**Background**

A consumer brand sells pool equipment to owners of private pools. It needs a cordless robotic pool cleaner that scrubs and vacuums the floor, the walls and the waterline on its own. A contract moulder who also assembles will make it.

**Goals**

- Clean for 2 h on one charge, rated at 25.2 V and 60 W.
- Travel at 9 m/min or more and scrub a strip at least 220 mm wide.
- Draw at least 120 l/min and hold back grit down to 0.2 mm.
- Hold at least 3.5 l of debris, 1 kg when wet. The owner empties it without tools and without turning the machine over.
- Climb a vertical tiled wall and scrub at the waterline.
- Offer off and three cleaning programmes, set with wet hands.
- Let the owner change worn running and scrubbing parts with a screwdriver.

**Constraints**

- Volume: 30,000 a year.
- Size: at most 530 mm long, 440 mm wide and 250 mm high.
- Mass: at most 10 kg, empty.
- Lifting: it is pulled from the pool by one hand, with any water it still holds. The handhold takes 160 N.
- Environment: chlorinated or salt water at 5 to 35 °C, and storage in full sun.
- Protection: IP68 for the electrical parts, at a depth of 2.5 m.
- Safety: a 12 mm test finger must not reach the pump's moving parts, even with the debris container out.
- Charging: it must take the brand's present charger, 29.4 V and 3 A, with a round two-pin plug for an 11 mm socket, pins 5 mm apart.
- Manufacture: the moulder's presses run one material a shot, and assembly is by hand.

## Design

### What the water and the wall demand

Energy is 60 W × 2 h = 120 Wh. The 29.4 V charger means seven lithium cells in series (7 × 4.2 V).

On a wall the machine has only its grip. I aim for about 3.4 N of weight under water and about 12 N of pressure from suction and jet. Both are estimates to be tested. The friction needed is 3.4 / 12 = 0.28, before drag.

Out of the water the worst load is 160 N on the handhold.

### Flooded hull, dry box

| Choice | Taken | Alternative | Why it loses |
|---|---|---|---|
| Dry space | One sealed motor box in a flooded hull | Sealed hull | The tub alone encloses about 11.5 l, so at 10 kg it floats |
| Traction | Two tracks, one driven wheel each | Four wheels, two driven | Half the pressure drives: 3.4 / 6 = 0.57 friction needed |
| Brush drive | Gear on the driven wheel's ring | Its own motor | Another motor and another sealed shaft under water |
| Outlet | Upward | Rearward | An upward jet adds 2.5 kg/s × 0.94 m/s = 2.35 N of pressure on the wall; a rearward one adds none |
| Debris | Basket lifted out under a lid | Bag reached from below | The owner would turn the machine over |

The brush sits ahead of the front axle and the suction mouth behind the motor box. The basket stands over the mouth, and the pump draws through the basket and the hull. Every other hull opening therefore has to be shut: gear plates fill the drive notches, a rabbet seals the skirt and an apron on the latch fills its slot.

Four foam floats at 60 g/l lift about 10.8 N (2 × 3.7 + 2 × 1.7). Without them the machine would weigh about 14 N under water, more than the pressure that holds it on the wall.

### One ring gear for track and brush

Each large wheel carries 60 internal teeth of module 2. A 12-tooth pinion drives it at 5:1, and a 15-tooth brush gear takes off four times the wheel's speed. A 125 rpm gear motor gives 25 rpm at the wheel and 100 rpm at the brush. The wheel moves 50 track cogs of 8.6 mm a turn, so travel is 0.43 m × 25 = 10.8 m/min.

| Load on one large wheel | N m |
|---|---|
| Brush, allowance 0.3 × 4 | 1.2 |
| Large bushing, 80 N from track and gear teeth × 0.2 × 15.5 mm | 0.25 |
| Small bushing, referred to the large wheel | 0.26 |
| Traction, 2.4 N × 68 mm | 0.16 |
| Total | 1.9 |
| Rated at the wheel | 2.2 |

At 0.5 N m the pinion tooth carries 44 N. It overhangs the outer bearing by 28 mm, and the bearings stand 10.5 mm apart, so the outer one sees 44 × 38.5 / 10.5 = 161 N. At the 4.5 N m wheel peak this is about 290 N, still within the static rating of a 688 bearing, about 600 N. The 8 mm shaft is bent to 44 × 28 / 50 = 25 MPa at rated load. The bearing housing's nose centres the track frame, and so sets the gear mesh.

The track is moulded 5 mm short and stretched over both wheels, which gives about 27 N a strand. This saves a tensioner, but nothing takes up slack if the track creeps. This stays open: the tension left after a season at 35 °C must be worked out before release, and if the cogs could then jump, the small axle needs an adjuster.

### Moving 150 l/min

The pump is designed for 2.5 l/s at 0.028 bar, which is 7 W of water power. A 60 mm propeller at 2,800 rpm takes 0.08 N m with its seals, and the motor is rated at 0.15 N m. The aluminium seal cap centres the motor on the seals and passes its heat to the water.

The slats leave gaps of 6.8 mm above the propeller, and a guard of one ring and eight spokes leaves about 8 mm below it.

### Keeping 2.5 m of water out

Three shafts leave the box, each through two lip seals. Sixteen screws, at most 41 mm apart, press the cover on a 3 mm cord in a 2.3 mm groove, a squeeze of 23%. Three leads pass through sealed M12 sockets to the charging socket, the light and the mode switch. No cable crosses a moving joint. The leads have loops, so both box and top can be plugged in while open.

The mode slider moves a magnet over three Hall switches on a potted board, so no seal moves there. With none of them shut, the machine is off.

The pack is 7S2P: 25.2 V × 5.2 Ah = 131 Wh. A single row of 3.5 Ah cells would hold only 88 Wh.

### Pieces for 30,000 a year

At this volume nearly every shaped piece is injection moulded. One material a shot means that the coloured accents, the grip liner and the soft brush sleeve are separate pieces.

| Pieces | Material | Process and what it asks |
|---|---|---|
| Tub, cross tube, gear plates | PC-ABS | Moulded; slides for the drive notches |
| Shell, front and wheel covers, lid, grip, grille, duct, panels | ASA, for sun | Moulded; draft, shut-offs at 4° |
| Motor box and its cover, track frames, bearing housings, pinions, brush gears | PBT-GF30, stiff and stable in water | Moulded; bearing and seal seats bored |
| Wheels, latch, brush ends, hanger | Acetal | Moulded |
| Bushings | HDPE | Moulded |
| Basket, cover, brush cores | PP | Moulded; slides for the windows |
| Tracks, suction strip; brush sleeves | TPU; TPE | Moulded; radial slides free the fins |
| Hinge arms, impeller | PA6-GF30 | Moulded |
| Light lens | PC | Moulded |
| Flaps; floats | Silicone; closed-cell foam | Pressed; moulded in a shut tool |
| Filter mesh | Polyester, 180 micron | Die-cut |
| Output shafts | Stainless 316 | Turned, milled, ground |
| Seal cap | Aluminium 6061-T6 | Turned, drilled, hard anodised |
| Boards | FR4 | Etched and soldered |

Motors, pack, bearings, seals, sockets, pins and screws are bought.

### Building it up, taking it apart

1. Fit motors, bearing housings, pack and main board in the box. Close the box with the pump in its cover and test it for leaks.
2. Fit flap, suction strip and side floats to the tub. Lower in the box, then add gear plates, upper floats and basket.
3. Build the top aside, plug in its three leads and screw it on from below. Duct, impeller, slider and grille follow from above.
4. Hang the brush, then add frames, gears, wheels, tracks and side panels. The cross tube goes on last.

Two screws between the slats open the way to the impeller. The brush sleeve peels off at its seam. A track change starts with the cross tube, because it covers the screws of the side panels.

### Verdicts

| Target | Verdict |
|---|---|
| 530 × 440 × 250 mm | Met: about 476 × 395 × 226 over brush, tracks, panels and slats |
| 10 kg | Met: 9 kg |
| 2 h at 25.2 V, 60 W | To be tested: 131 / 60 = 2.2 h when new, less what ageing, the cut-off voltage and the faster pump motor take; if that is more than 11 Wh, cells of 3.5 Ah must replace those of 2.6 Ah |
| 9 m/min | Met: 10.8 |
| 220 mm scrubbed | Met: 250 mm at full fin height, less a 6 mm gap in the middle and ten slits of 1.5 mm |
| 120 l/min | To be tested; designed for 150 |
| 0.2 mm grit | Met by the mesh, 0.18 mm; leakage at the basket's seat and cover to be tested |
| 3.5 l, 1 kg, no tools | Volume met: about 3.9 l under its cover, lifted out from above; 1 kg load to be tested |
| Wall and waterline | Wall to be tested; waterline missed at a friction of 0.4 |
| Off and three programmes | Met: four slider positions, 13 mm apart; moving the 11 mm high fin with wet hands to be tested |
| Screwdriver service | To be tested: a screwdriver is enough, but each hub cap must first be pried out past its barbs, whose square upper faces must be sloped to let go |
| 160 N at the grip | To be tested; four screws share it in shear at 40 N each, and it also pries on them from 24 mm above their seat, a pull still to be worked out |
| Sun and pool water | To be tested, above all the acetal latch in sun and the anodised seal cap in salt water; the latch spring must change from 304 to 316 stainless, and the pack's heat in full sun be worked out |
| IP68 at 2.5 m | To be tested |
| 12 mm finger | Met: gaps of 6.8 and about 8 mm |
| Present charger | Met: seven cells; 11 mm socket, pins 5 mm apart |
| One material a shot | Met |
| 30,000 a year, assembled by hand | To be tested: each machine has 100 screws |

The waterline is the weakest point. At a friction of 0.4 the tracks and the brush together hold 4.8 N, which leaves 1.4 N over the weight, so only about 0.14 l of the machine can rise out of the water before it slips. To scrub at the waterline, the upper half of the brush has to rise out, and that alone takes up about 0.25 l. This asks for at least (3.4 + 2.5) / 0.4 = 15 N of pressure, so before release the 2,800 rpm pump motor must give way to a faster one, chosen for all that rises out and sped up only at the waterline; it costs running time. The model still has the 2,800 rpm motor.

The brush needs care too. Its fins reach 0.8 mm below the tracks and press with about 3 N. When suction is low, that can lift the front of the tracks. The least suction that keeps them down has yet to be worked out; if the pump can't hold it in every programme, the fins must be shortened. The brush also stops whenever its track stops, which is the price of having no brush motor.

design.py (build123d, millimetres) builds the pieces and their assembly, and ends with product, the parts list, where each made piece names the folder of its shop programs. Its other words: bodies: what moves as one, the first standing still; joins: how the copies of a body hold; joints: a tree, each at 0 in the pose drawn; after: joints that move first; holds_by: the pair that keeps a setting, or hand, or load; stops: copies that meet at the end of a range; couples: gears, screws, belts and cables; springs: their two ends; cables: drawn only; order: each copy with the way it comes from, and how far; show: about six seconds of the product at work; comes_out: pulls right out; bends: pressed aside as the other moves; limbs: a latch, tab or flap that bends as part of its piece; yearly: how many are made in a year; spec: the ratings, loads, sizes and flows of such a product; drives: what moves each axis; tools: tool points with their payload. Part 1 of 4:

FILE: design.py
"""Cordless tracked pool cleaner. +y is forward, the origin lies on the floor under the large axle."""
import math
from functools import cache

from build123d import *


WALL = 3
DRAFT = 1
PLAY = 0.3  # between mouldings
CORNER, ROOT = 1.5, 0.8  # inside radii: between walls, and at the roots of ribs and thin walls
SHUT = 4  # degrees from the pull at which cavity and core shut on each other
SIDES = (-1, 1)  # left, right

# Running gear. Places across the robot are distances from its middle plane.
BIG_R, SMALL_R, WHEELBASE = 72, 47, 343  # over the lugs
WEDGE = math.degrees(math.atan2(BIG_R - SMALL_R, WHEELBASE))
SPAN = math.hypot(WHEELBASE, BIG_R - SMALL_R)
TRACK_IN, TRACK_OUT = 148, 187
LUGS, LUG_HIGH, BELT, COG_HIGH = 41, 2, 2.6, 2.4
TRACK_DEEP = LUG_HIGH + BELT + COG_HIGH
TRACK_SHORT = 2.5  # each run is moulded so much shorter than the span, and stretches to 27 N
BIG_TREAD, SMALL_TREAD = BIG_R - TRACK_DEEP, SMALL_R - TRACK_DEEP
COGS, WHEEL_COGS, COG_OUT = 121, 50, 182.5  # one pitch, 8.6, on the belt's middle line; the cogs end short of the side panel
GUIDE_AT, GUIDE_WIDE, GUIDE_HIGH = 173, 3.6, 3.5  # row of long teeth
PANEL_IN, PANEL_EDGE, PANEL_RIDGE, PANEL_INSET, PANEL_WALL = 184.5, 188, 197.5, 7.5, 3.2
HUB_R, HUB_RIM, HUB_FACE, HUB_CAP_R, HUB_SEAT = 59, 192.5, 189, 14, 185
FRAME_IN, FRAME_OUT, FRAME_INSET = 143, 146, 8

# Gears
MODULE, RING_TEETH, PINION_TEETH, BRUSH_TEETH, BACKLASH = 2, 60, 12, 15, 0.4
DRIVE_Y, DRIVE_Z = -MODULE * (RING_TEETH - PINION_TEETH) / 2, BIG_R

# Brush
BRUSH_R, FINS, FIN, FIN_TIP, FIN_ROUND, TONGUES, SLIT, SLIT_DEEP = 48, 24, 2, 1.2, 12, 6, 1.5, 12
BRUSH_PRESS = 0.8  # the floor bends the fins with about 3 N, which the tracks can spare under water
BRUSH_Z = BRUSH_R - BRUSH_PRESS
BRUSH_Y = math.sqrt((MODULE * (RING_TEETH - BRUSH_TEETH) / 2) ** 2 - (BIG_R - BRUSH_Z) ** 2)
WRAP_IN, WRAP_OUT, WRAP_R = 3, 137, 30
WRAP_SEAM = 1
BRUSH_DISC_R, HANGER_R, HANGER_GROOVE = 34, 32, 70
FLOOD_HOLES, FLOOD_D, FLOOD_R = 4, 7, 15.5  # they flood and drain the core
HANGER_REACH = 108  # the hanger's web lies on the tunnel's wall up to this angle from the front

# Tub
FLOOR, LEDGE, SKIRT, TUB_TOP = 16, 97, 146, 149
TUB_HALF, TUB_FRONT, TUB_REAR, TUB_BACK = 140, 51, -331, -311
TUB_CORNERS, TUB_BOW = (46, 32), (4, 10)  # front, rear
LEDGE_CHAMFER = 3
TUNNEL_R = BRUSH_R + 3
CHIN, CHIN_SLOPE = (31, 100), 27
FLUTE_PITCH, FLUTE_R, FLUTE_TIP, FLUTE_HIGH, FLUTE_FROM = 9, 4.2, 1.6, 1.8, -110

# Cross tube: (x, y and z of the section's centre, radius). It flares to a crease, and ends in a collar.
TUBE = [(100, -326, 55, 31), (112, -330, 53, 33), (124, -338, 49, 36.5), (132, -343, 47, 38.5), (FRAME_IN - PLAY, -343, 47, 39)]
TUBE_RIBS, TUBE_RIB_PITCH, TUBE_RIB_R, TUBE_RIB_HIGH = 24, 8.4, 5, 1.3

# Shell: half outlines from nose to tail, at three heights
SHELL_ROWS = (
    (SKIRT, ((0, 63), (60, 60), (108, 52), (134, 39), (146, 11), (150, -50), (151, -140), (149, -230), (146, -290), (139, -316), (122, -330), (70, -338), (0, -341))),
    (172, ((0, 43), (57, 40), (101, 32), (125, 19), (137, -7), (144, -60), (146, -144), (144, -229), (140, -284), (132, -311), (115, -326), (66, -334), (0, -337))),
    (212, ((0, 14), (50, 11), (84, 4), (103, -8), (114, -30), (123, -73), (128, -150), (128, -225), (123, -272), (114, -298), (97, -316), (57, -327), (0, -330))),
)
RIM = SHELL_ROWS[-1][1]
RIM_INSET = 0.7
CREASE_FROM = -170
# Crown: (y, z in the middle, x and z of the valley, x and z of the crease, z at the side)
CROWN_ROWS = ((70, 204.5, 68, 203, 76, 201, 187), (-140, 214.5, 80, 212, 88, 214, 200), (-350, 200.5, 74, 198, 82, 197.5, 184))
CROWN_HALF = 160
COVER, DECK = 2.5, 5  # the covers' wall; the deck's underside below the crown
SEAM_Y = -131
VISOR_LOW, VISOR_TOP, VISOR_END, VISOR_SLANT, VISOR_CORNER, VISOR_SUNK, VISOR_BACK = 176, 201.5, -75, 13, 7, 1.4, 4
ACCENT_LOW, ACCENT_END, DASHES, DASH_PITCH, DASH, DASH_FROM, DASH_TURN = 195, -112, 7, 9.7, 5.4, 93.5, 50  # along the rim, from the nose
ACCENT_STRIP_END, SILL_END = -52, VISOR_END + VISOR_SLANT + VISOR_CORNER

# Grip: half outlines from the side to the tail
GRIP_LOW, GRIP_TOP, GRIP_FROM, GRIP_WALL, GRIP_FOOT = 171, 200, -270, 3.2, 1.6  # the wall thickens toward its foot
GRIP_EDGE, LINER_NOTCH, LINER_NOTCHES = 2, 2, ((-62, 2), (0, 16), (62, 2))  # (x, width)
GRIP_LAND, GLUE = 4, 0.1  # the liner is cemented to this land and to the foot, and closes the grip to a tube
GRIP_ROWS = (
    (GRIP_LOW, ((145, -240), (142, -275), (139, -305), (131, -338), (112, -363), (66, -377), (0, -381))),
    (GRIP_TOP, ((131, -240), (128, -275), (124, -304), (116, -334), (98, -356), (58, -367), (0, -371))),
)

# Outlet hump: (half width, front, rear, front and rear corner radius)
HUMP_BASE, HUMP_FOOT, HUMP_TOP = (81, -19, -154, 32, 26), (83, -12, -158, 34, 28), (72, -55, -137, 19, 17)
HUMP_FOOT_Z, HUMP_TOP_Z, HUMP_TILT = 211, 222, 2
OUTLET = (68, -59, -133, 15, 13)
SLATS, SLAT_PITCH, SLAT_WIDE, SLAT_HIGH, SLAT_GROOVE = 11, 12, 5.2, 3.2, (1.6, 0.6)
PUMP_Y = -96

# Charging socket
SOCKET_Y, SOCKET_Z, SOCKET_ROOT, SOCKET_FACE, CAP_D, CAP_LONG = -96, 162, 141, 151.5, 25, 14
SOCKET_BOSS = (12.8, 20)  # radius at its face and at its root
SOCKET_LONG, SOCKET_WALL, SOCKET_BACK, CAP_M, CAP_PITCH = 10.3, 4.2, 12, 18, 1.5  # one metric fine thread takes nut and cap
SOCKET_FLANGE, NUT_D, NUT_HIGH, NUT_SUNK = 21.6, 21, 3, 1
CAP_THREAD, CAP_FLOOR, CAP_RIM, CAP_RING = (2.4, 8), 11.5, 0.1, 12

# Tapping screws: pilot and clearance hole
PILOT, CLEAR = {2.9: 2.3, 3.5: 2.8, 4.2: 3.3}, {2.9: 3.3, 3.5: 3.9, 4.2: 4.6}

# Axles and wheels
AXLE_D, AXLE_END, BUSH_D, WHEEL_IN, WEB, WHEEL_OUT = 25, 172, 31, 149, 167, 183
BUSH_PLAY = 0.24  # on the diameter: the wheel on its bushing, and the bushing on its axle
BUSH_TAPER = 0.3  # on the radius: the draft of the bushing and of the wheel's bore
BUSH_CHAMFER, FRAME_RIBS = 0.5, (85, 110, 135, 210, 235, 260)  # the bushing's chamfer clears the axle's round root
GEAR_IN, GEAR_SEAT, GEAR_OUT, RING_IN = 152, 160, 165, 151
JOURNAL_D, BRUSH_HEX, STUB_D, CORE_R, CORE_END = 14, 9.5, 12, 27, 138
CORE_GATE, COVER_GATE, VISOR_GATE = 15, 8, 36.5  # where the brush core, the round cover and the visor are gated
RELIEF_WIDE, RELIEF_DEEP = 5, 0.5  # a gate's vestige lies in a relief of the piece that it faces
PLATE = 2.5  # wall of the covers and small mouldings
FRAME_SCREWS, FRAME_SEAT = ((-8, 110), (-32, 35), (-160, 90), (-275, 40)), 152  # (y, z)
PANEL_POST, BED_CHAMFER = 190, 1.5
CAP_LEDGE = 182  # the hub cap's barbs catch under it
PINION_TURN = WEDGE * RING_TEETH / PINION_TEETH  # these two bring the gears into mesh
BRUSH_TURN = (180 - math.degrees(math.atan2(BIG_R - BRUSH_Z, BRUSH_Y))) * (1 - RING_TEETH / BRUSH_TEETH) + (WEDGE * RING_TEETH + 2 * 360) / BRUSH_TEETH

# Inside the tub
SHELL_SCREWS = [(side * x, y) for x, y in ((80, -1), (108, -319)) for side in SIDES]
NOTCH, NOTCH_PLAY, TUB_FLOOR = 23, 0.15, 4
FILLER = NOTCH / 2 + 5  # half the gap in the tub's flange
SKIRT_LIP = 1.7  # the skirt's rabbet shuts on the tub's flange
GEAR_PLATE_TABS = ((16, -1), (38, 1), (60, -1))  # how far up, and inside or outside the tub's wall
BAY_HALF, BAY_FRONT, BAY_REAR, BAY_TOP, BULKHEAD_TOP, BAY_ROOT = 121, -156, -285, 116, 100, 3.2
WALL_RIBS, WALL_RIB_IN, FLOOR_RIB_TOP = (-90, -120, -150, -190, -220, -250, -280), BAY_HALF + 7, FLOOR + WALL + 7
MOUTH_Y, MOUTH_LONG, MOUTH_WIDE, THROAT_TOP = -250, 160, 30, 34
LIPS, LIP_PITCH, LIP, LIP_FROM_MOUTH, LIP_LOW = 8, 25, 1.6, 33, 2
BOSS_TOP = 24.5
STRIP_SCREWS = [(side * 90, MOUTH_Y + dy) for dy in (-22, 22) for side in SIDES]
HANGER_SCREWS = [(side * 8.5, -26) for side in SIDES]
TUBE_SCREWS, TUBE_PEG_Z = [(side * 60, -301) for side in SIDES], 79
FLAP_LONG, FLAP_WIDE, FLAP, FLAP_PLUGS, DRAIN_Y = 166, 40, 1.5, (-60, 0, 60), -173
FLAP_ROOT, INLET_Y = 5, MOUTH_Y + 12.5

# Motor box
BOX_HALF, BOX_FRONT, BOX_REAR, BOX_CORNER, BOX_FLOOR, BOX_TOP, BOX_DRAFT = 88, -21.5, -138, 5, 32, 116, 0.6  # inside, at the top
BOX_WALL, BOX_FLANGE = 3.6, 4.2
BOX_LOW = BOX_FLOOR - BOX_WALL
BOX_RIM, BOX_SCREW_OUT, CORD, CORD_OUT, CORD_GROOVE = 12.5, 8.5, 3, 3.2, 2.3
BOX_BOSS_LOW, BOX_LUG, BOX_LUG_Y = BOX_TOP - BOX_FLANGE - 8, 6, -44  # over each drive, a lug takes the place of a boss
BOX_SCREWS = [(x, y) for y in (BOX_FRONT + BOX_SCREW_OUT, BOX_REAR - BOX_SCREW_OUT) for x in (-82, -41, 0, 41, 82)] + [(side * (BOX_HALF + BOX_SCREW_OUT), y) for y in (BOX_LUG_Y, -82, -120) for side in SIDES]
BOX_FEET = [(side * 60, y) for y in (-36, -124) for side in SIDES]
MOTOR_FACE, MOTOR_PAD, MOTOR_BOSS, MOTOR_PCD = 87.3, 91.5, 22, 28  # 36 mm planetary flange: four M3 on 28, pilot 22
MOTOR_HOLES = [(a * MOTOR_PCD / 2 / math.sqrt(2), b * MOTOR_PCD / 2 / math.sqrt(2)) for a in SIDES for b in SIDES]
SHAFT_D, SHAFT_FLAT = 8, 7
SEAL_TRACK_D = 7.92  # within the seals' h11, so that the bearing slips over it
SEAT_D, SEAT_WIDE, MOUTH_D, MOUTH_SEAT, SEAT_TIGHT = 16, 5, 19, 6, 0.06  # 688 bearing, and 16 H8 for the 8 x 16 x 5 lip seal to DIN 3760; 698 bearing
CUP, CUP_SCREW = 10, 18  # the bearing housing's cup and its screws from the axis
CUP_D, CUP_SPIGOT, NOSE_D = 42.2, 2.5, 22  # the cup is centred in the box, and the nose centres the track frame
RING_BORE, RING_GROOVE = 36, 1.15  # for the O-rings of 1.5 cord
CUP_SCREWS = [(a * CUP_SCREW, b * CUP_SCREW) for a in SIDES for b in SIDES]
SHAFT_IN, BEARINGS, SEALS, NOSE_END = 108, (117, 128), (135.5, 142), 148
SEAT_END = BEARINGS[1] + SEAT_WIDE + 0.5
COLLAR, COLLAR_D, END_THREAD, END_DRILL = (BEARINGS[0] + MOUTH_SEAT, BEARINGS[1]), 10, 7, 9.5
COUPLING = (MOTOR_FACE + 5 + PLAY, BEARINGS[0] - 0.5 - PLAY)
PACK, PACK_Y, PACK_TOP = (134, 68, 37.6), -101.5, 71  # 7S2P of 18650 cells, under a foam pad
BOARD, BOARD_Y, BOARD_Z, PCB = (162, 62), -102, 76.5, 1.6
BOARD_SCREWS = [(side * 76, BOARD_Y + dy) for dy in (-25, 25) for side in SIDES]
PLUGS = {"pack": (-60, -104), "charge": (-60, -90), "left": (-22, -76), "right": (22, -76), "pump": (60, -102), "light": (-52, -76), "slider": (52, -76)}
GEAR_MOTOR, PUMP_MOTOR, MOTOR_SHAFT = (34, 34, 8), (42, 50), 20  # gearbox, can and encoder; across and long
COVER_TOP = BOX_TOP + WALL
TOWER, PUMP_FACE = 52, 142
HEAD_D, HEAD_SPIGOT, HEAD_FLANGE, HEAD_NOSE_D, HEAD_LONG, HEAD_BORE = 62, 3.5, 4, 21, 19, 10  # the seal cap, from the motor's face up
HEAD_PILOT, HEAD_SPIGOT_D, HEAD_SCREW_HOLE = MOTOR_BOSS + 0.04, RING_BORE - 0.2, 3.2
HEAD_SCREWS = [(a * 19, b * 19) for a in SIDES for b in SIDES]
PUMP_PAD = PUMP_FACE + HEAD_SPIGOT
HEAD_TOP = PUMP_PAD + HEAD_FLANGE
PUMP_SEALS = (HEAD_TOP, HEAD_TOP + SEAT_WIDE + 0.5)
IMPELLER_Z, IMPELLER_D, IMPELLER_PITCH, BLADES, BLADE_TURN, HUB_LONG = 171, 60, 28, 3, 80, 14  # 2.5 l/s at 0.028 bar take 0.08 N m with the seals
BLADE = (0.6, 1.5, 2, 2.1, 1.8, 1.2, 0.6)  # thickness, from the leading to the trailing edge
PUMP_SHAFT = IMPELLER_Z + HUB_LONG - PUMP_FACE
DUCT_R, DUCT_LOW, GUARD_HIGH, GUARD_BAR, GUARD_SPOKES, GUARD_RING, GUARD_HUB_LOW = IMPELLER_D / 2 + 1, 165, 4, 1.8, 8, 22, 157
PORTS = {"charge": (-74, -116), "light": (-48, -116), "slider": (74, -116)}  # M12 sockets to IEC 61076-2-101, in reach through the lid
PORT_M, PORT_FACE, PORT_TAIL, PLUG_THREAD, PLUG_LONG, PLUG_ELBOW, PLUG_ARM = 16, 10, 9, 8.5, 43, 26, 30
LIGHT_LEAD, SLIDER_LEAD = -14, 14
FLOAT, FLOAT_X, FLOAT_Y, FLOAT_Z, FLOAT_PEGS, FLOAT_POST = (80, 82, 66), 81, -61, 122, (-28, -2), (113, -54)
SIDE_FLOAT, SIDE_FLOAT_GROOVE, SIDE_FLOAT_RIBS = (44, 60, BOX_BOSS_LOW - PLAY - FLOOR_RIB_TOP), 2.6, WALL_RIBS[:2]  # widths at its top
SIDE_FLOAT_X, SIDE_FLOAT_Y = BOX_HALF + BOX_WALL + PLAY + SIDE_FLOAT[0] / 2, sum(SIDE_FLOAT_RIBS) / 2

# Basket
BASKET_Y, BASKET_HALF, BASKET_DEEP, BASKET_CORNER, BASKET_TOP, BASKET_WALL, BASKET_DRAFT = -230, 112, 66, 22, 190, 2.6, 1.5
WINDOW_ROWS, WINDOW, WINDOW_PITCH, MESH = ((40, 104), (110, 174)), 32, 37, 0.5
CHIMNEY_TOP, BASKET_CATCH = 62, 175

# Deck and lid
WELL_FLOOR = 203.5
COVER_SCREWS, COVER_SEAT = [(side * x, y) for x, y in ((92, -28), (116, -76), (116, -122)) for side in SIDES], 197
GRIP_SCREWS = [(side * x, y) for x, y in ((131, -283), (125.5, -305)) for side in SIDES]
LINER_SCREWS, LINER_FROM = ((-62, -368.3), (0, -372), (62, -368.3)), -312
TRAY_SCREWS, GRILLE_SCREWS = [(side * 46, -43) for side in SIDES], [(side * 4.5 * SLAT_PITCH, PUMP_Y) for side in SIDES]  # both from above
GRILLE_SEAT, DECK_BOSS_LOW = WELL_FLOOR + 2 * PLATE, 194.5
HINGE_X, HINGE_Y, HINGE_Z, LID_SWING, ARM_R, ARM_FOOT, ARM_SOLE = 100, -112, 198, 92, (26, 36), 201, 3.5
ARM_SCREWS, HINGE_RIB_END, LID_RIB_END = ((-5.4, -31), (5.4, -53)), -60, -235  # the screws from the hinge
LATCH_Y, LATCH_Z, LATCH_SWING = -320, 196, 12  # lifting the latch's rear edge draws its hooks back, and then lifts the lid
LATCH_LEG, LEG_HALF, LEG_LOW, HOOK, HOOK_GAP = -320.5, 11, 176, 2, 3  # the leg's front face; the hooks reach so far under the catch
CATCH_Y, CATCH_Z, CATCH_BAR, CATCH_HALF = LATCH_LEG + PLAY, 181, 3.7, 16
SPRING_Y, SPRING_FROM, SPRING_PEG, SHELF_WALL = -313.2, 188.4, 4.2, 15

# Latch
LATCH_HALF, LATCH_FRONT, LATCH_REAR, LATCH_CORNER, LATCH_UNDER = 38, -308.5, -334, 7, 200.6
DISH_HALF, DISH_Y, DISH_LOW = 30, -317, 202.8
APRON_HALF, APRON_LOW = 34, 197

# Slider
SLIDER_Y, SLIDER_STEP, SLIDER_WELL = -43, 13, 214.5
SLIDER_OFF = 1.5 * SLIDER_STEP
TRAY_TOP = WELL_FLOOR + 2
HALL_BOARD, HALL_Z, HALL_LEAD, MAGNET_OFF = (60, 15), 198.4, 4.5, 2.4

# Light
LIGHT_HALF, LIGHT_LOW_HALF, LIGHT_LOW, LIGHT_BACK, LENS_Z, MARK_X, MARK_Z, MARK_R = 74, 64, 180.5, 0.5, (196.5, 199.7), 54.5, 189, 8.5
LIGHT_BOARD_Y, LIGHT_BOARD_Z = 4, 192
LIGHT_FRONT = 3.85  # the lamp room and the lens's slot meet this deep under the shell's side
LIGHT_WALL, LIGHT_LEDGE, LIGHT_RISE = 1.8, 1.2, 0.3  # the board shuts the lamp room on this ledge, and dams the resin
LIGHT_SCREWS, LIGHT_EAR = [(side * 50, -4) for side in SIDES], 182.5


UP, DOWN = (0, 0, 1), (0, 0, -1)


def slope(degrees):
    return math.tan(math.radians(degrees))


def block(x0, x1, y0, y1, z0, z1):
    """A box between two corners."""
    return Solid.make_box(abs(x1 - x0), abs(y1 - y0), abs(z1 - z0), Plane((min(x0, x1), min(y0, y1), min(z0, z1))))


def peg(d, at, way, length, draft=DRAFT):
    """A boss or core pin, d across at the point at, that narrows along way (widens, if draft is negative)."""
    place = Plane(origin=at, z_dir=way)
    return Solid.make_cone(d / 2, d / 2 - length * slope(draft), length, place) if draft else Solid.make_cylinder(d / 2, length, place)


def drafted(face, length, draft=DRAFT, way=UP):
    """A flat face drawn along way, narrowing by the draft."""
    face = face.faces()[0]
    face = face if face.normal_at().dot(Vector(way)) > 0 else -face
    return Solid.extrude_taper(face, Vector(way) * length, draft) if draft else Solid.extrude(face, Vector(way) * length)


def pad(x0, x1, y0, y1, z0, z1, draft=DRAFT, corner=0):
    """A rib or pocket with the given outline at z0, narrowing toward z1."""
    with BuildSketch(Plane.XY.offset(z0)) as s:
        with Locations(((x0 + x1) / 2, (y0 + y1) / 2)):
            if corner:
                RectangleRounded(abs(x1 - x0), abs(y1 - y0), corner)
            else:
                Rectangle(abs(x1 - x0), abs(y1 - y0))
    return drafted(s.sketch, abs(z1 - z0), draft, (0, 0, math.copysign(1, z1 - z0)))


def across(points, x0, x1):
    """A side profile of (y, z) points, drawn from x0 to x1."""
    return Solid.extrude(Face(Wire.make_polygon([(x0, y, z) for y, z in points])), (x1 - x0, 0, 0))


def turned(points):
    """A profile of (r, z) points, revolved about Z."""
    return Solid.revolve(Face(Wire.make_polygon([(r, 0, z) for r, z in points])), 360, Axis.Z)


def polar(r, degrees, z=0):
    return r * math.cos(math.radians(degrees)), r * math.sin(math.radians(degrees)), z


def plan(half, front, rear, front_r, rear_r, grow=0, bows=(3, 3)):
    """An outline with straight sides, bowed ends and round corners."""
    half, front, rear = half + grow, front + grow, rear - grow
    with BuildSketch() as s:
        with BuildLine():
            ends = [[(way * half, y - way * bow), (0, y), (-way * half, y - way * bow)] for way, y, bow in ((1, front, bows[0]), (-1, rear, bows[1]))]
            nose, tail = [ThreePointArc(*end) if bows[0] else Line(end[0], end[2]) for end in ends]
            Line(nose @ 1, tail @ 0)
            Line(tail @ 1, nose @ 0)
        make_face()
        fillet(s.vertices().group_by(Axis.Y)[-1], front_r + grow)
        fillet(s.vertices().group_by(Axis.Y)[0], rear_r + grow)
    return s.sketch.faces()[0]


def contour(points, z, inset=0, lean=0):
    """A smooth outline through half of its points, mirrored about x = 0; lean deepens the inset where a wall slopes toward the nose."""
    spots, moved = [Vector(x, y, z) for x, y in points], []
    closed = points[0][0] == 0
    for k, p in enumerate(spots):
        legs = [b - a for a, b in zip(spots[max(k - 1, 0):k + 1], spots[max(k - 1, 0) + 1:k + 2])]
        way = Vector(1 if k == 0 else -1, 0) if p.X == 0 else sum((leg / leg.length ** 2 for leg in legs), Vector()).normalized()
        moved.append(p - Vector(-way.Y, way.X) * inset * (1 + lean * max(way.X, 0) ** 2))
    right = Edge.make_spline(moved, [(1, 0, 0) if closed else (moved[1] - moved[0]).normalized(), (-1, 0, 0)])
    left = right.mirror(Plane.YZ)
    return Wire([right, left] if closed else [right, left, Edge.make_line(left @ 0, right @ 0)])


def wedge(inset, z=0, short=0):
    """The track's path, inset from the lugs' tips, or a loop whose runs are shorter. X runs from the large axle to the small one."""
    turn, narrower = 90 - WEDGE, short / 2 * (BIG_R - SMALL_R) / SPAN
    big, small, front, rear = BIG_R - inset - narrower, SMALL_R - inset + narrower, Vector(short / 2, 0, z), Vector(SPAN - short / 2, 0, z)
    a, b, c, d = (centre + Vector(polar(r, way * turn)) for centre, r, way in ((front, big, 1), (rear, small, 1), (rear, small, -1), (front, big, -1)))
    return Wire([Edge.make_three_point_arc(a, front - Vector(big, 0), d), Edge.make_line(d, c), Edge.make_three_point_arc(c, rear + Vector(small, 0), b), Edge.make_line(b, a)])


def on_side(side, y, z, out=0, turn=0):
    """The place of a piece whose Z points out of that side, and whose X points back, turned down by turn."""
    return Plane(origin=(side * out, y, z), x_dir=(0, -math.cos(math.radians(turn)), -math.sin(math.radians(turn))), z_dir=(side, 0, 0)).location


def pegs(d, spots, z0, z1, draft=DRAFT):
    """Upright bosses or core pins, d across at z0."""
    return [peg(d, (x, y, z0), UP if z1 > z0 else DOWN, abs(z1 - z0), draft) for x, y in spots]


def both(solid):
    """A feature and its mirror image on the other side."""
    return [solid, solid.mirror(Plane.YZ)]


def corners(shape, inside=True):
    """The edges at which two faces meet in a sharp inside corner, or in an outside one."""
    normals, found = {}, ShapeList()
    for face in shape.faces():
        for edge in face.edges():
            normal = face.normal_at(edge @ 0.5)
            other = normals.setdefault(edge, normal)
            if normal.get_angle(other) > 30 and (normal.cross(other).dot(edge % 0.5) < 0) == inside:
                found.append(edge)
    return found


def round_roots(builder, r):
    """Rounds the edges in which the last feature meets the piece."""
    fillet(builder.edges(Select.NEW), r)


def flatted(play, z0, z1, draft=0):
    """The bore for a shaft with a flat toward +X; it has this play at z0, and widens toward z1."""
    way, long, r = UP if z1 > z0 else DOWN, abs(z1 - z0), (SHAFT_D + play) / 2
    return peg(2 * r, (0, 0, z0), way, long, -draft) - pad(SHAFT_FLAT + play - r, 3 * r, -2 * r, 2 * r, z0, z1, draft)


def gear_wire(teeth, low, high, thick, z):
    """Involute teeth of 20 degrees between two radii, one of them on +X; thick is taken on the pitch circle."""
    pitch = MODULE * teeth / 2
    base = pitch * math.cos(math.radians(20))

    def involute(r):
        a = math.acos(min(base / r, 1))
        return math.degrees(math.tan(a) - a)

    def point(k, r, hand):
        return polar(r, 360 * k / teeth + hand * (math.degrees(thick / 2 / pitch) + involute(pitch) - involute(r)), z)

    edges, foot = [], max(low, base)
    for k in range(teeth):
        edges.append(Edge.make_three_point_arc(point(k, foot, -1), point(k, (foot + high) / 2, -1), point(k, high, -1)))
        edges.append(Edge.make_line(point(k, high, -1), point(k, high, 1)))
        edges.append(Edge.make_three_point_arc(point(k, high, 1), point(k, (foot + high) / 2, 1), point(k, foot, 1)))
        if foot > low:
            edges.append(Edge.make_three_point_arc(point(k, foot, 1), polar(low, 360 * (k + 0.5) / teeth, z), point(k + 1, foot, -1)))
        else:
            edges.append(Edge.make_line(point(k, foot, 1), point(k + 1, foot, -1)))
    return Wire(edges)


def toothed(teeth, low, high, thick, z0, z1):
    """A toothed body with half a degree of draft toward z1."""
    less = (z1 - z0) * slope(0.55)
    return Solid.make_loft([gear_wire(teeth, low, high, thick, z0), gear_wire(teeth, low - less, high - less, thick - 2.2 * less, z1)], ruled=True)


# The skin


@cache
def skin(inset=0):
    """The shell's side, all round."""
    return Solid.make_loft([contour(points, z, inset, 0.25) for z, points in SHELL_ROWS])


@cache
def crown(drop=0):
    """All that lies under the top surface, lowered by drop."""
    sections = []
    for y, middle, valley_x, valley, crease_x, crease, edge in CROWN_ROWS:
        half = [(valley_x, valley - drop), (crease_x, crease - drop), (CROWN_HALF, edge - drop), (CROWN_HALF, 100)]
        corners = [Vector(x, y, z) for x, z in half + [(-x, z) for x, z in reversed(half)]]
        sections.append(Wire([Edge.make_three_point_arc(corners[-1], (0, y, middle - drop), corners[0]), *(Edge.make_line(a, b) for a, b in zip(corners, corners[1:]))]))
    return Solid.make_loft(sections)


@cache
def rim_prism(inset, z0, z1, draft=DRAFT):
    """The rim's outline as an upright body that narrows toward z1."""
    return Solid.make_loft([contour(RIM, z0, inset), contour(RIM, z1, inset + abs(z1 - z0) * slope(draft))], ruled=True)


@cache
def eave(inset, draft=0):
    """All that lies under the shell's side at the top of the visor; with draft it widens downward."""
    def section(depth):
        return (skin(depth) & block(-200, 200, 100, -400, VISOR_TOP, 230)).faces().sort_by(Axis.Z)[0]

    high = VISOR_TOP - GRIP_LOW
    if draft:
        return Solid.make_loft([section(inset).outer_wire(), Pos(0, 0, -high) * section(inset - high * slope(draft)).outer_wire()], ruled=True)
    return Solid.extrude(section(inset), (0, 0, -high))


@cache
def grip_body(inset=0, foot=0):
    return Solid.make_loft([contour(points, z, inset + more) for (z, points), more in zip(GRIP_ROWS, (foot, 0))], ruled=True)


@cache
def hump_body(drop=0):
    """The slopes round the outlet."""
    sections = []
    for size, z in ((HUMP_FOOT, HUMP_FOOT_Z), (HUMP_TOP, HUMP_TOP_Z)):
        tilt = -HUMP_TILT if size is HUMP_FOOT else HUMP_TILT
        sections.append(Pos(0, PUMP_Y, z - drop) * Rot(tilt, 0, 0) * Pos(0, -PUMP_Y) * plan(*size, -drop / 2).outer_wire())
    return Solid.make_loft([Pos(0, 0, -20) * sections[0], *sections], ruled=True)


@cache
def tub_body(inset=0):
    """The tub without its flange; with an inset, the room inside it."""
    top, r, far = TUB_TOP + (1 if inset else -1.5), TUNNEL_R + inset, TUB_HALF + 10
    outline = plan(TUB_HALF, TUB_FRONT, TUB_REAR, *TUB_CORNERS, (top - SKIRT) * slope(DRAFT) - inset, TUB_BOW)
    chin_y, chin_z = CHIN[0] - inset / math.cos(math.radians(CHIN_SLOPE)), CHIN[1]
    with BuildPart() as tub:
        add(drafted(Pos(0, 0, top) * outline, top - FLOOR - inset, way=DOWN))
        with BuildSketch(Plane.YZ):  # the brush's tunnel and the chin over it
            with BuildLine():
                start = Vector(BRUSH_Y, BRUSH_Z) + Vector(polar(r, 180 - DRAFT))
                arc = ThreePointArc(start, Vector(BRUSH_Y, BRUSH_Z) + Vector(polar(r, 135)), (BRUSH_Y, BRUSH_Z + r))
                Polyline(arc @ 1, (100, BRUSH_Z + r), (100, 0), (start.X - start.Y * slope(DRAFT), 0), start)
            make_face()
            Polygon((chin_y - 20 * slope(CHIN_SLOPE), chin_z - 20), (100, chin_z - 20), (100, chin_z + 60), (chin_y + 60 * slope(CHIN_SLOPE), chin_z + 60), align=None)
        extrude(amount=far, both=True, mode=Mode.SUBTRACT)
        back = TUB_BACK + inset
        add(across([(back, LEDGE + inset), (back - 40, LEDGE + inset), (back - 40, 0), (back + (LEDGE + inset) * slope(DRAFT), 0)], -far, far), mode=Mode.SUBTRACT)
        ledge = tub.edges().filter_by_position(Axis.Z, LEDGE + inset - 0.1, LEDGE + inset + 0.1)
        chamfer([edge for edge in ledge if edge.center().Y < back - 1], LEDGE_CHAMFER - inset / 2)
    return tub.part


def tube_line(x, y, z, r, to):
    """A section of the cross tube: a half round whose legs open toward the tub."""
    top, low = Vector(x, y - r * math.sin(math.radians(2)), z + r * math.cos(math.radians(2))), Vector(x, y - r * math.sin(math.radians(2)), z - r * math.cos(math.radians(2)))
    run = to - top.Y
    return [Edge.make_line(top + Vector(0, run, run * slope(2)), top), Edge.make_three_point_arc(top, (x, y - r, z), low), Edge.make_line(low, low + Vector(0, run, -run * slope(2)))]


@cache
def tube_body(inset=0, to=TUB_BACK + 10):
    """The cross tube without its ribs, open toward the tub."""
    def section(x, y, z, r):
        edges = tube_line(x, y, z, r - inset, to)
        return Wire([*edges, Edge.make_line(edges[-1] @ 1, edges[0] @ 0)])

    flare, collar = (Solid.make_loft([section(*row) for row in rows]) for rows in (TUBE[:-1], TUBE[-2:]))
    return Solid.extrude(Face(section(*TUBE[0])), (-2 * TUBE[0][0], 0, 0)).fuse(*both(flare), *both(collar))


@cache
def panel_body(inset=0):
    """The side panel: a wedge with a ridge along its middle."""
    edge, foot = PANEL_EDGE - inset, PANEL_IN - inset
    a, b = Vector(polar(0.6, 90 - WEDGE, HUB_FACE - inset)), Vector(polar(0.4, 90 - WEDGE, PANEL_RIDGE - inset)) + Vector(SPAN, 0)
    c, d = Vector(b.X, -b.Y, b.Z), Vector(a.X, -a.Y, a.Z)
    rise = (b.Z - a.Z) / (b.X - a.X)
    nose, tail = Vector(-0.6, 0, a.Z - (0.6 + a.X) * rise), Vector(SPAN + 0.4, 0, b.Z + (SPAN + 0.4 - b.X) * rise)
    ridge = Wire([Edge.make_three_point_arc(a, nose, d), Edge.make_line(d, c), Edge.make_three_point_arc(c, tail, b), Edge.make_line(b, a)])
    return Solid.make_loft([wedge(PANEL_INSET + inset - 0.1, foot), wedge(PANEL_INSET + inset, edge), ridge], ruled=True)


# The hull


def tub_side(z):
    return TUB_HALF - (SKIRT - z) * slope(DRAFT)


def tub_wells(grow=0):
    """The screw wells under the shell; grown, the towers round them."""
    return pegs(8 + 2 * grow, SHELL_SCREWS, SKIRT + (TUB_TOP - SKIRT) * grow / PLATE, 60, -0.7)


def tub_throat(grow=0, top=THROAT_TOP):
    return pad(-MOUTH_LONG / 2 - grow, MOUTH_LONG / 2 + grow, MOUTH_Y - MOUTH_WIDE / 2 - grow, MOUTH_Y + MOUTH_WIDE / 2 + grow, FLOOR - 1 + grow, top, 2, 4 + grow)


def throat_seat(grow, draft):
    return pad(-MOUTH_LONG / 2 - grow, MOUTH_LONG / 2 + grow, MOUTH_Y - MOUTH_WIDE / 2 - grow, MOUTH_Y + MOUTH_WIDE / 2 + grow, FLOOR + WALL, BOSS_TOP, draft, 4 + grow)


def tub_pilots():
    return pegs(PILOT[3.5], STRIP_SCREWS + HANGER_SCREWS + TUBE_SCREWS, FLOOR - 1, BOSS_TOP + 1, 0)


def flutes():
    """Pointed ribs on the sides and the rear of the tub."""
    edge = plan(TUB_HALF, TUB_FRONT, TUB_REAR, *TUB_CORNERS, FLUTE_HIGH - FLUTE_R, TUB_BOW).outer_wire()
    foot = plan(TUB_HALF, TUB_FRONT, TUB_REAR, *TUB_CORNERS, -2.5, TUB_BOW).outer_wire()
    rear = Wire((edge & block(0, 200, FLUTE_FROM, -400, -1, 1)).edges())
    start, ribs = rear.position_at(0).X < 1, []
    for k in range(int(rear.length / FLUTE_PITCH)):
        along = (k + 0.5) * FLUTE_PITCH / rear.length
        top = rear.position_at(along if start else 1 - along)
        tip = foot.closest_points(top)[0] + Vector(0, 0, LEDGE + 3)
        top += Vector(0, 0, SKIRT + 1)
        ribs += both(Solid.make_cone(FLUTE_R, FLUTE_TIP, (tip - top).length, Plane(origin=top, z_dir=tip - top)))
    return ribs


def tub_room():
    """The room over the tub's floor, with round corners."""
    with BuildPart() as room:
        add(tub_body(WALL))
        add(block(-200, 200, 100, -400, 0, FLOOR + TUB_FLOOR), mode=Mode.SUBTRACT)
        fillet([edge for edge in corners(room, inside=False) if edge.center().Z < (TUB_TOP if edge.center().Y > TUB_BACK / 2 else LEDGE)], CORNER)
    return room.part


def make_tub():
    inner, root = FLOOR + WALL, BAY_ROOT / 2
    with BuildPart() as tub:
        add(tub_body())
        add([boss for y, z in FRAME_SCREWS for boss in both(peg(10, (TUB_HALF - 4, y, z), (1, 0, 0), FRAME_SEAT - TUB_HALF + 4))])
        fillet(corners(tub), CORNER)  # round the bosses and under the ledge
        add(flutes())
        add(skin(SKIRT_LIP + 0.2) & block(-200, 200, 100, -400, SKIRT, TUB_TOP))  # flange in the skirt's rabbet
        fillet(tub.edges(Select.NEW).filter_by_position(Axis.Y, PUMP_Y, 100), ROOT)  # ahead of the flutes
        add(tub_room(), mode=Mode.SUBTRACT)
        towers = [tower & tub_body(1) for tower in tub_wells(PLATE)]
        add(towers[:2])
        round_roots(tub, CORNER)
        add(towers[2:])
        add([pad(-BAY_HALF, BAY_HALF, BAY_FRONT - root, BAY_FRONT + root, inner, BULKHEAD_TOP, 0.5), *both(pad(BAY_HALF - root, BAY_HALF + root, BAY_FRONT + root, BAY_REAR, inner, BAY_TOP, 0.5))])  # the basket's bay
        fillet([edge for edge in corners(tub) if abs(edge.center().X) < BAY_HALF + WALL and BAY_REAR - 1 < edge.center().Y < BAY_FRONT + WALL and edge.center().Z < LEDGE], CORNER)
        add([tub_throat(PLATE), throat_seat(7.5, 1) - throat_seat(5.3, -1)])  # the basket's floor shuts on this seat
        add(both(pad(60, 62.5, -180, -215, inner - 1, BOSS_TOP)))  # rests of the basket
        add([pad(-120, 120, y - 1, y + 1, inner, FLOOR_RIB_TOP) for y in (-55, -80, -105)])  # floor ribs
        fillet(corners(tub).group_by(Axis.Z)[0], ROOT)
        add([rib for y in WALL_RIBS for rib in both(pad(WALL_RIB_IN, TUB_HALF, y - root, y + root, inner, BAY_TOP, 0.5) & tub_body(1))])
        round_roots(tub, ROOT)
        add([*pegs(8, STRIP_SCREWS + HANGER_SCREWS + TUBE_SCREWS, inner - 1, BOSS_TOP), *pegs(15, BOX_FEET, inner - 1, inner + 3)])  # screw bosses and the seats of the motor box
        add([*tub_wells(), *pegs(CLEAR[3.5], SHELL_SCREWS, SKIRT - 1, TUB_TOP + 1, 0), tub_throat(0, THROAT_TOP + 1), *tub_pilots()], mode=Mode.SUBTRACT)
        add([*pegs(10.4, BOX_FEET, inner, inner + 4, -2), *pegs(9, [(x, DRAIN_Y) for x in FLAP_PLUGS], inner, inner + 2, -2), *pegs(CLEAR[4.2], BOX_FEET, FLOOR - 1, inner + 1, 0)], mode=Mode.SUBTRACT)
        with BuildSketch(Plane.XY.offset(FLOOR - 1)):  # drain openings and the holes of their flap
            with Locations([(x, DRAIN_Y - 19) for x in (-42, -14, 14, 42)]):
                RectangleRounded(22, 20, 3)
            with Locations([(x, DRAIN_Y) for x in FLAP_PLUGS]):
                Circle(2)
        extrude(amount=TUB_FLOOR + 2, taper=-1, mode=Mode.SUBTRACT)
        with BuildSketch(Plane.YZ.offset(TUB_HALF - 8)):  # the drives drop into these notches
            with Locations((DRIVE_Y, DRIVE_Z + 50)):
                SlotCenterToCenter(100, NOTCH, rotation=90)
        notch = extrude(amount=20, mode=Mode.PRIVATE)
        add([*both(notch), *both(block(TUB_HALF + 0.1, TUB_HALF + 12, DRIVE_Y - FILLER, DRIVE_Y + FILLER, SKIRT - 1, TUB_TOP + 1))], mode=Mode.SUBTRACT)
        add([hole for y, z in FRAME_SCREWS for hole in both(peg(PILOT[4.2], (FRAME_SEAT, y, z), (-1, 0, 0), 11.5, 0))], mode=Mode.SUBTRACT)
        add([peg(4.8, (x, TUB_BACK - 2, TUBE_PEG_Z), (0, 1, 0), 8, 0) for x, _ in TUBE_SCREWS], mode=Mode.SUBTRACT)
    return tub.part


def make_gear_plate():
    """Closes the notch over a drive; staggered tabs straddle the wall. Y runs up from the drive's axis, Z points outward."""
    top, half = TUB_TOP - DRIVE_Z, NOTCH / 2 - NOTCH_PLAY
    with BuildPart() as plate:
        with BuildSketch(Plane.XY.offset(-WALL / 2)):
            with Locations((0, (top + 5) / 2)):
                Rectangle(2 * half, top - 5)
            Circle(NOSE_D / 2 + 0.4, mode=Mode.SUBTRACT)
        extrude(amount=1, both=True)
        for y, way in GEAR_PLATE_TABS:
            add(both(pad(half - 3, half, y, y + 10, -WALL / 2, -WALL / 2 + way * (WALL / 2 + 0.2), 0)))
            add(both(pad(half - 3, half + 4, y, y + 10, -WALL / 2 + way * (WALL / 2 + 0.2), -WALL / 2 + way * (WALL / 2 + 1.8))))
        add([pad(-half, half, top - WALL, top, -WALL / 2, 0.2, 0), pad(NOTCH_PLAY - FILLER, FILLER - NOTCH_PLAY, top - WALL, top, 0.2, 5.8)])  # fills the gap in the tub's flange
    return plate.part


def tube_tabs():
    """Two tabs that reach under the tub's floor."""
    back, top = TUB_BACK + 1.2, TUBE[0][2] - TUBE[0][3] + 1
    tabs = []
    for x, y in TUBE_SCREWS:
        tabs.append(drafted(Face.make_rect(16, top - FLOOR + 2.7, Plane(origin=(x, back, (top + FLOOR - 2.7) / 2), x_dir=(1, 0, 0), z_dir=(0, -1, 0))), PLATE, way=(0, -1, 0)))
        tabs.append(drafted(Face.make_rect(16, 2.7, Plane(origin=(x, back, FLOOR - 1.35), x_dir=(1, 0, 0), z_dir=(0, 1, 0))), y + 6 - back, 0.5, (0, 1, 0)))
    return tabs


def make_cross_tube():
    x, y, z, r = TUBE[0]
    path = Wire(tube_line(0, y, z, r + TUBE_RIB_HIGH - TUBE_RIB_R, TUB_BACK + 5))
    rib = Solid.sweep(Face(Wire.make_circle(TUBE_RIB_R, Plane(origin=path @ 0, x_dir=(0, 0, -1), z_dir=path % 0))), path)
    rib = rib & block(-TUBE_RIB_PITCH / 2 + 0.2, TUBE_RIB_PITCH / 2 - 0.2, -400, 0, 0, 200)
    back = TUB_BACK + LEDGE * slope(DRAFT) - 0.2
    with BuildPart() as tube:
        add(tube_body())
        with GridLocations(TUBE_RIB_PITCH, 0, TUBE_RIBS, 1):
            add(rib)
        add(tube_body(WALL, TUB_BACK + 20), mode=Mode.SUBTRACT)
        add(across([(back, 0), (back - 100 * slope(DRAFT), 100), (0, 100), (0, 0)], -200, 200), mode=Mode.SUBTRACT)
        add(tube_tabs())
        for x, _ in TUBE_SCREWS:  # pegs into the tub, on webs
            add(peg(4.4, (x, TUB_BACK + 3, TUBE_PEG_Z), (0, -1, 0), 40, -0.5) & tube_body(1))
            add(drafted(Face.make_rect(1.6, 16, Plane(origin=(x, TUB_BACK - 1, TUBE_PEG_Z + 8), x_dir=(1, 0, 0), z_dir=(0, -1, 0))), 40, -0.6, (0, -1, 0)) & tube_body(1))
        add(pegs(CLEAR[3.5], TUBE_SCREWS, FLOOR - 4, FLOOR + 1, 0), mode=Mode.SUBTRACT)
    return tube.part


def make_suction_strip():
    """Lips behind and beside the mouth gather what the brush sweeps in; the leading side is open."""
    row = [(k - (LIPS - 1) / 2) * LIP_PITCH for k in range(LIPS)]
    lips, half, side = [(x, MOUTH_Y - LIP_FROM_MOUTH) for x in row] + [(x, MOUTH_Y + LIP_FROM_MOUTH) for x in (row[0], row[-1])], LIP_PITCH / 2 - 1, LIPS * LIP_PITCH / 2
    with BuildPart() as strip:
        with BuildSketch(Plane.XY.offset(FLOOR)):
            with Locations((0, MOUTH_Y)):
                RectangleRounded(210, 72, 6)
                RectangleRounded(MOUTH_LONG + 2, MOUTH_WIDE + 2, 5, mode=Mode.SUBTRACT)
            with Locations(STRIP_SCREWS):
                Circle(CLEAR[3.5] / 2, mode=Mode.SUBTRACT)
        extrude(amount=-PLATE)
        add([pad(x - half, x + half, y - LIP / 2, y + LIP / 2, FLOOR - 1, LIP_LOW) for x, y in lips])
        add([lip for dy in (-15, 15) for lip in both(pad(side, side + LIP, MOUTH_Y + dy - 14, MOUTH_Y + dy + 14, FLOOR - 1, LIP_LOW))])
    return strip.part


def make_check_flap():
    """A check flap with three pull-through plugs along its edge."""
    with BuildPart() as flap:
        with BuildSketch():
            with Locations((0, 7 - FLAP_WIDE / 2)):
                RectangleRounded(FLAP_LONG, FLAP_WIDE, 5)
        extrude(amount=-FLAP)
        with Locations([(x, 0) for x in FLAP_PLUGS]):
            add(turned([(0, 0), (1.95, 0), (1.95, WALL), (2.6, WALL), (2.6, WALL + 0.4), (1.2, WALL + 2.2), (0, WALL + 2.2)]))
    return flap.part


def basket_body(inset=0, past=0):
    top = BASKET_TOP + past
    outline = plan(BASKET_HALF, BASKET_Y + BASKET_DEEP, BASKET_Y - BASKET_DEEP, BASKET_CORNER, BASKET_CORNER, past * slope(BASKET_DRAFT) - inset, (0, 0))
    return drafted(Pos(0, 0, top) * outline, top - BOSS_TOP - inset, BASKET_DRAFT, DOWN)


def chimney(grow=0):
    """The room under the basket that takes the tub's throat."""
    half, wide = MOUTH_LONG / 2 + 3 + grow, MOUTH_WIDE / 2 + 3 + grow
    return pad(-half, half, MOUTH_Y - wide, MOUTH_Y + wide, BOSS_TOP - 1 + grow, CHIMNEY_TOP - WALL + grow * WALL / BASKET_WALL, 1.5, 6 + grow)


def basket_windows():
    """The windows of the front, rear, right and left wall, each with the way it opens."""
    walls = []
    for way, depth, count in (((0, 1, 0), BASKET_DEEP, 4), ((0, -1, 0), BASKET_DEEP, 4), ((1, 0, 0), BASKET_HALF, 2), ((-1, 0, 0), BASKET_HALF, 2)):
        place = Plane(origin=Vector(0, BASKET_Y, 0) + Vector(way) * depth, x_dir=Vector(UP).cross(Vector(way)), z_dir=way)
        spots = [(k - (count - 1) / 2) * WINDOW_PITCH for k in range(count)]
        walls.append((way, [place * pad(u - WINDOW / 2, u + WINDOW / 2, low, high, 1, -8, 0, 3) for u in spots for low, high in WINDOW_ROWS]))
    return walls


def make_basket():
    with BuildPart() as basket:
        add(basket_body())
        with BuildSketch(Plane.XY.offset(BASKET_TOP)):
            with Locations((0, BASKET_Y)):
                RectangleRounded(2 * BASKET_HALF + 4, 2 * BASKET_DEEP + 4, BASKET_CORNER + 2)
        extrude(amount=-PLATE)
        add(both(block(BASKET_HALF - 1, BASKET_HALF + 2, BASKET_Y - 12, BASKET_Y + 12, BASKET_CATCH, BASKET_CATCH + PLATE)))  # the cover's hooks catch under these
        add(basket_body(BASKET_WALL, 1), mode=Mode.SUBTRACT)
        add([window for _, windows in basket_windows() for window in windows], mode=Mode.SUBTRACT)
        add(chimney(BASKET_WALL))
        add(chimney(), mode=Mode.SUBTRACT)
        with BuildSketch(Plane.XY.offset(CHIMNEY_TOP + 1)):
            with Locations((0, MOUTH_Y - 4)):
                RectangleRounded(MOUTH_LONG - 6, 22, 4)
            with Locations([(x, INLET_Y) for x in FLAP_PLUGS]):
                Circle(2)
        extrude(amount=-WALL - 2, mode=Mode.SUBTRACT)
    return basket.part


def mesh_size(windows):
    return windows * WINDOW_PITCH + 3, WINDOW_ROWS[1][1] - WINDOW_ROWS[0][0] + 8


def mesh_panel(windows):
    with BuildPart() as panel:
        with BuildSketch():
            RectangleRounded(*mesh_size(windows), 2)
        extrude(amount=MESH)
    return panel.part


def make_long_mesh():
    return mesh_panel(4)


def make_short_mesh():
    return mesh_panel(2)


def mesh_place(turn, depth):
    z = (WINDOW_ROWS[0][0] + WINDOW_ROWS[1][1]) / 2
    return Pos(0, BASKET_Y) * Rot(0, 0, turn) * Pos(0, depth - BASKET_WALL - (BASKET_TOP - z) * slope(BASKET_DRAFT), z) * Rot(90 - BASKET_DRAFT, 0, 0)


def finger_wells(grow=0):
    return [pad(-35 - grow, 35 + grow, BASKET_Y + s * (5 - grow), BASKET_Y + s * (30 + grow), BASKET_TOP + (1 if grow else 3), BASKET_TOP - 18 - grow, 2, 6 + grow) for s in SIDES]

def basket_hook_band():
    """The hooks and their windows taper alike."""
    return pad(-200, 200, BASKET_Y - 11, BASKET_Y + 11, BASKET_TOP + 4, BASKET_CATCH - 12, SHUT)


def basket_hook_windows():
    low, top = BASKET_CATCH - 0.1, BASKET_TOP + 4
    return both(pad(BASKET_HALF - 0.5, 200, 0, -400, low, top, -SHUT) & pad(0, BASKET_HALF + 2.2, 0, -400, low, top, -0.7) & basket_hook_band())


def make_basket_cover():
    out, low = BASKET_HALF + 2.2, BASKET_CATCH - 0.1
    with BuildPart() as cover:
        with BuildSketch(Plane.XY.offset(BASKET_TOP)):
            with Locations((0, BASKET_Y)):
                RectangleRounded(2 * BASKET_HALF + 4, 2 * BASKET_DEEP + 4, BASKET_CORNER + 2)
                Rectangle(2 * out + 4.8, 32)
        extrude(amount=BASKET_WALL)
        add((basket_body(BASKET_WALL + PLAY) & block(-200, 200, 0, -400, BASKET_TOP - 5, BASKET_TOP + 1)) - pad(-BASKET_HALF + 4.6, BASKET_HALF - 4.6, BASKET_Y - BASKET_DEEP + 4.6, BASKET_Y + BASKET_DEEP - 4.6, BASKET_TOP - 6, BASKET_TOP + 1, 1, BASKET_CORNER - 4.6))
        add(finger_wells(BASKET_WALL))
        add(finger_wells(), mode=Mode.SUBTRACT)
        with BuildSketch(Plane.XZ.offset(-BASKET_Y)):  # snap hooks with a finger tab
            hook = Polygon((out, BASKET_TOP), (out, low), (out - 1.2, low), (out - 1.2, low - 0.6), (out + 0.2, low - 5), (out + 0.4, low - 9), (out + 1.9, low - 9), (out + 2.4, BASKET_TOP), align=None)
            mirror(hook, Plane.YZ)
        add(extrude(amount=12, both=True, mode=Mode.PRIVATE) & basket_hook_band())
        add(basket_hook_windows(), mode=Mode.SUBTRACT)
    return cover.part


def make_float():
    with BuildPart() as foam:
        with BuildSketch():
            RectangleRounded(*FLOAT[:2], 10)
        extrude(amount=FLOAT[2], taper=2)
        fillet(foam.edges().group_by(Axis.Z)[-1], 4)
        add(pegs(9.6, [(x, 0) for x in FLOAT_PEGS], 0, 24), mode=Mode.SUBTRACT)
    return foam.part


def make_side_float():
    """It stands on the floor's ribs between the motor box and the tub's wall, straddles two wall ribs, and rises against the box's screw bosses."""
    wide, long, high = SIDE_FLOAT
    with BuildPart() as foam:
        with BuildSketch(Plane.XY.offset(high)):
            RectangleRounded(wide, long, 5)
        extrude(amount=-high, taper=DRAFT)
        fillet(foam.edges().group_by(Axis.Z)[0], 3)
        groove = pad(WALL_RIB_IN - SIDE_FLOAT_X, wide, -SIDE_FLOAT_GROOVE / 2, SIDE_FLOAT_GROOVE / 2, high, 0, -DRAFT)
        with Locations([(0, y - SIDE_FLOAT_Y) for y in SIDE_FLOAT_RIBS]):
            add(groove, mode=Mode.SUBTRACT)
    return foam.part


# The running gear. Z is the distance from the robot's middle plane; X points from the large axle to the small one.


def track_stations(count, inset):
    """Evenly spaced places round the track: X along it, Y across, Z out of it."""
    path, places = wedge(inset, (TRACK_IN + TRACK_OUT) / 2, TRACK_SHORT), []
    first = path.param_at_point(path.edges().sort_by(Axis.X)[0] @ 0.5)
    for k in range(count):
        at = (first + k / count) % 1
        point, way = path @ at, path % at
        out = way.cross(Vector(UP))
        places.append(Plane(origin=point, x_dir=way, z_dir=out if out.dot(point - Vector(SPAN / 2, 0, point.Z)) > 0 else -out))
    return places


def make_track():  # moulded in the shape in which it runs, and not as a round loop
    """Polyurethane of 95 Shore A, at its free length: the wheels stretch it by half a percent."""
    half, middle = (TRACK_OUT - TRACK_IN) / 2, (TRACK_IN + TRACK_OUT) / 2
    lug = Solid.make_loft([Face.make_rect(w, d, Plane.XY.offset(z)).outer_wire() for w, d, z in ((9.5, 2 * half - 1, -1), (6, 2 * half - 8, LUG_HIGH))], ruled=True)

    root, stations = BELT / 2 - 0.5, track_stations(COGS, LUG_HIGH + BELT / 2)

    def cog(z0, z1, high):
        return [Solid.extrude(Face(Wire.make_polygon([place.from_local_coords((u, 0, -w)) + Vector(0, 0, z0 - middle) for u, w in ((-2.3, root), (2.3, root), (1.3, BELT / 2 + high), (-1.3, BELT / 2 + high))])), (0, 0, z1 - z0)) for place in stations]

    with BuildPart() as track:
        extrude(Face(wedge(LUG_HIGH, TRACK_IN, TRACK_SHORT), [wedge(LUG_HIGH + BELT, TRACK_IN, TRACK_SHORT)]), amount=2 * half, dir=UP)
        add([place * lug for place in track_stations(LUGS, LUG_HIGH)] + cog(TRACK_IN, COG_OUT, COG_HIGH))
        add(cog(GUIDE_AT - GUIDE_WIDE / 2, GUIDE_AT + GUIDE_WIDE / 2, COG_HIGH + GUIDE_HIGH))
    return track.part


def wheel_blank(r):
    """A rim with the guide groove, a web and a hub."""
    bore, low, end = (BUSH_D + BUSH_PLAY) / 2, r - GUIDE_HIGH - 1, AXLE_END - 0.4
    left, right = GUIDE_AT - GUIDE_WIDE / 2 - 0.4, GUIDE_AT + GUIDE_WIDE / 2 + 0.4
    with BuildPart() as blank:
        add(turned([(bore, WHEEL_IN + 0.5), (bore + 0.5, WHEEL_IN), (bore + 2.8, WHEEL_IN), (bore + 3, WEB), (r - 2.6, WEB), (r - 2.4, WHEEL_IN), (r - 0.8, WHEEL_IN), (r - 0.2, WHEEL_IN + 0.6), (r, WEB + 1),
                    (r, left - 0.5), (low, left), (low, right), (r, right + 0.5), (r, WHEEL_OUT - 0.6), (r - 0.6, WHEEL_OUT), (r - 2.8, WHEEL_OUT), (r - 3, right + 3),
                    (low - 2.7, right + 3), (low - 3, WEB + WALL), (bore + 3, WEB + WALL), (bore + 2.8, end), (bore - BUSH_TAPER, end)]))
        fillet(corners(blank).filter_by_position(Axis.Z, left - 0.1, right + 0.1), ROOT)  # the groove
        fillet(corners(blank), CORNER)
    return blank.part


def make_large_wheel():
    r, pitch = BIG_TREAD, MODULE * RING_TEETH / 2
    with BuildPart() as wheel:
        add(wheel_blank(r))
        with BuildSketch(Plane.XY.offset(WEB + 1)):  # teeth that drive the track by its cogs
            with PolarLocations(r + 0.85, WHEEL_COGS, 180 / WHEEL_COGS):
                Trapezoid(5, 2.7, 70, rotation=-90)
        extrude(amount=WHEEL_IN + 2 - WEB - 1, taper=0.6)
        add(turned([(pitch - 2, RING_IN), (r - 1, RING_IN), (r - 1, WEB + 1), (pitch - 2, WEB + 1)]))
        add(toothed(RING_TEETH, pitch - 0.6 * MODULE, pitch + 1.25 * MODULE, (math.pi * MODULE + BACKLASH) / 2 + 0.15, RING_IN - 0.1, WEB) - peg(BUSH_D + 12, (0, 0, WHEEL_IN), UP, 30, 0), mode=Mode.SUBTRACT)
        with BuildSketch(Plane.XY.offset(WEB - 0.5)):  # four spokes
            Circle(pitch - 6)
            Circle(24, mode=Mode.SUBTRACT)
            Rectangle(2 * r, 26, mode=Mode.SUBTRACT)
            Rectangle(26, 2 * r, mode=Mode.SUBTRACT)
        extrude(amount=WALL + 1, mode=Mode.SUBTRACT)
        with PolarLocations(0, 4):
            add([pad(23, r - 6.5, y - 1, y + 1, WEB + 2, WEB + 8) for y in (-10, 10)])
    return wheel.part


def make_small_wheel():
    r = SMALL_TREAD
    with BuildPart() as wheel:
        add(wheel_blank(r))
        with PolarLocations(0, 6):
            add(pad(BUSH_D / 2 + 2, r - 2, -1, 1, WEB + 1, WHEEL_IN + 6))
        round_roots(wheel, ROOT)
    return wheel.part


def axle_keys(grow=0):
    return [pad(s * (AXLE_D / 2 - 1), s * (AXLE_D / 2 + 1.2 + grow), -1.5 - grow, 1.5 + grow, FRAME_OUT - 1, FRAME_OUT + 14 + grow, 0.6) for s in SIDES]


def make_bushing():
    r, bore = BUSH_D / 2, (AXLE_D + BUSH_PLAY) / 2
    with BuildPart() as bush:
        with BuildSketch(Plane.XZ):
            Polygon((bore + BUSH_CHAMFER, FRAME_OUT), (r + 3, FRAME_OUT), (r + 3, WHEEL_IN - PLAY), (r, WHEEL_IN - PLAY), (r - BUSH_TAPER, AXLE_END - 0.5), (r - BUSH_TAPER - 0.5, AXLE_END), (bore - 0.25, AXLE_END), (bore, FRAME_OUT + BUSH_CHAMFER), align=None)
        revolve(axis=Axis.Z)
        add(axle_keys(0.1), mode=Mode.SUBTRACT)
    return bush.part


def make_retaining_disc():
    with BuildPart() as disc:
        with BuildSketch(Plane.XY.offset(AXLE_END)):
            Circle(BUSH_D / 2 + 4)
            Circle(CLEAR[4.2] / 2, mode=Mode.SUBTRACT)
        extrude(amount=PLATE)
        add(pegs(2.8, [(0, -7), (0, 7)], AXLE_END, AXLE_END - 2.5, 2))
    return disc.part


def in_wedge(y, z):
    """A place on the robot's side, as a point of the right track frame."""
    point = (on_side(1, 0, BIG_R, 0, WEDGE).inverse() * Pos(0, y, z)).position
    return point.X, point.Y


def frame_hollows(grow=0):
    """What is cored from the frame's inner side; grown, the axles, cups and post round it."""
    axles = [peg(AXLE_D - 2 * WALL + 2 * grow, (x, 0, FRAME_IN - 1 + 2 * grow / WALL), UP, AXLE_END - WALL - FRAME_IN + 1 + grow / WALL, 0.5) for x in (0, SPAN)]
    cups = [peg(10.6 + 1.8 * grow, (*in_wedge(y, z), FRAME_IN - 1 + 2 * grow / WALL), UP, FRAME_SEAT - FRAME_IN + 1 + grow / WALL) for y, z in FRAME_SCREWS]
    return axles + cups + [peg(11 + 1.6 * grow, (PANEL_POST, 0, FRAME_IN - 1 + 2 * grow / WALL), UP, WHEEL_OUT - WALL - FRAME_IN + 1 + grow / WALL)]
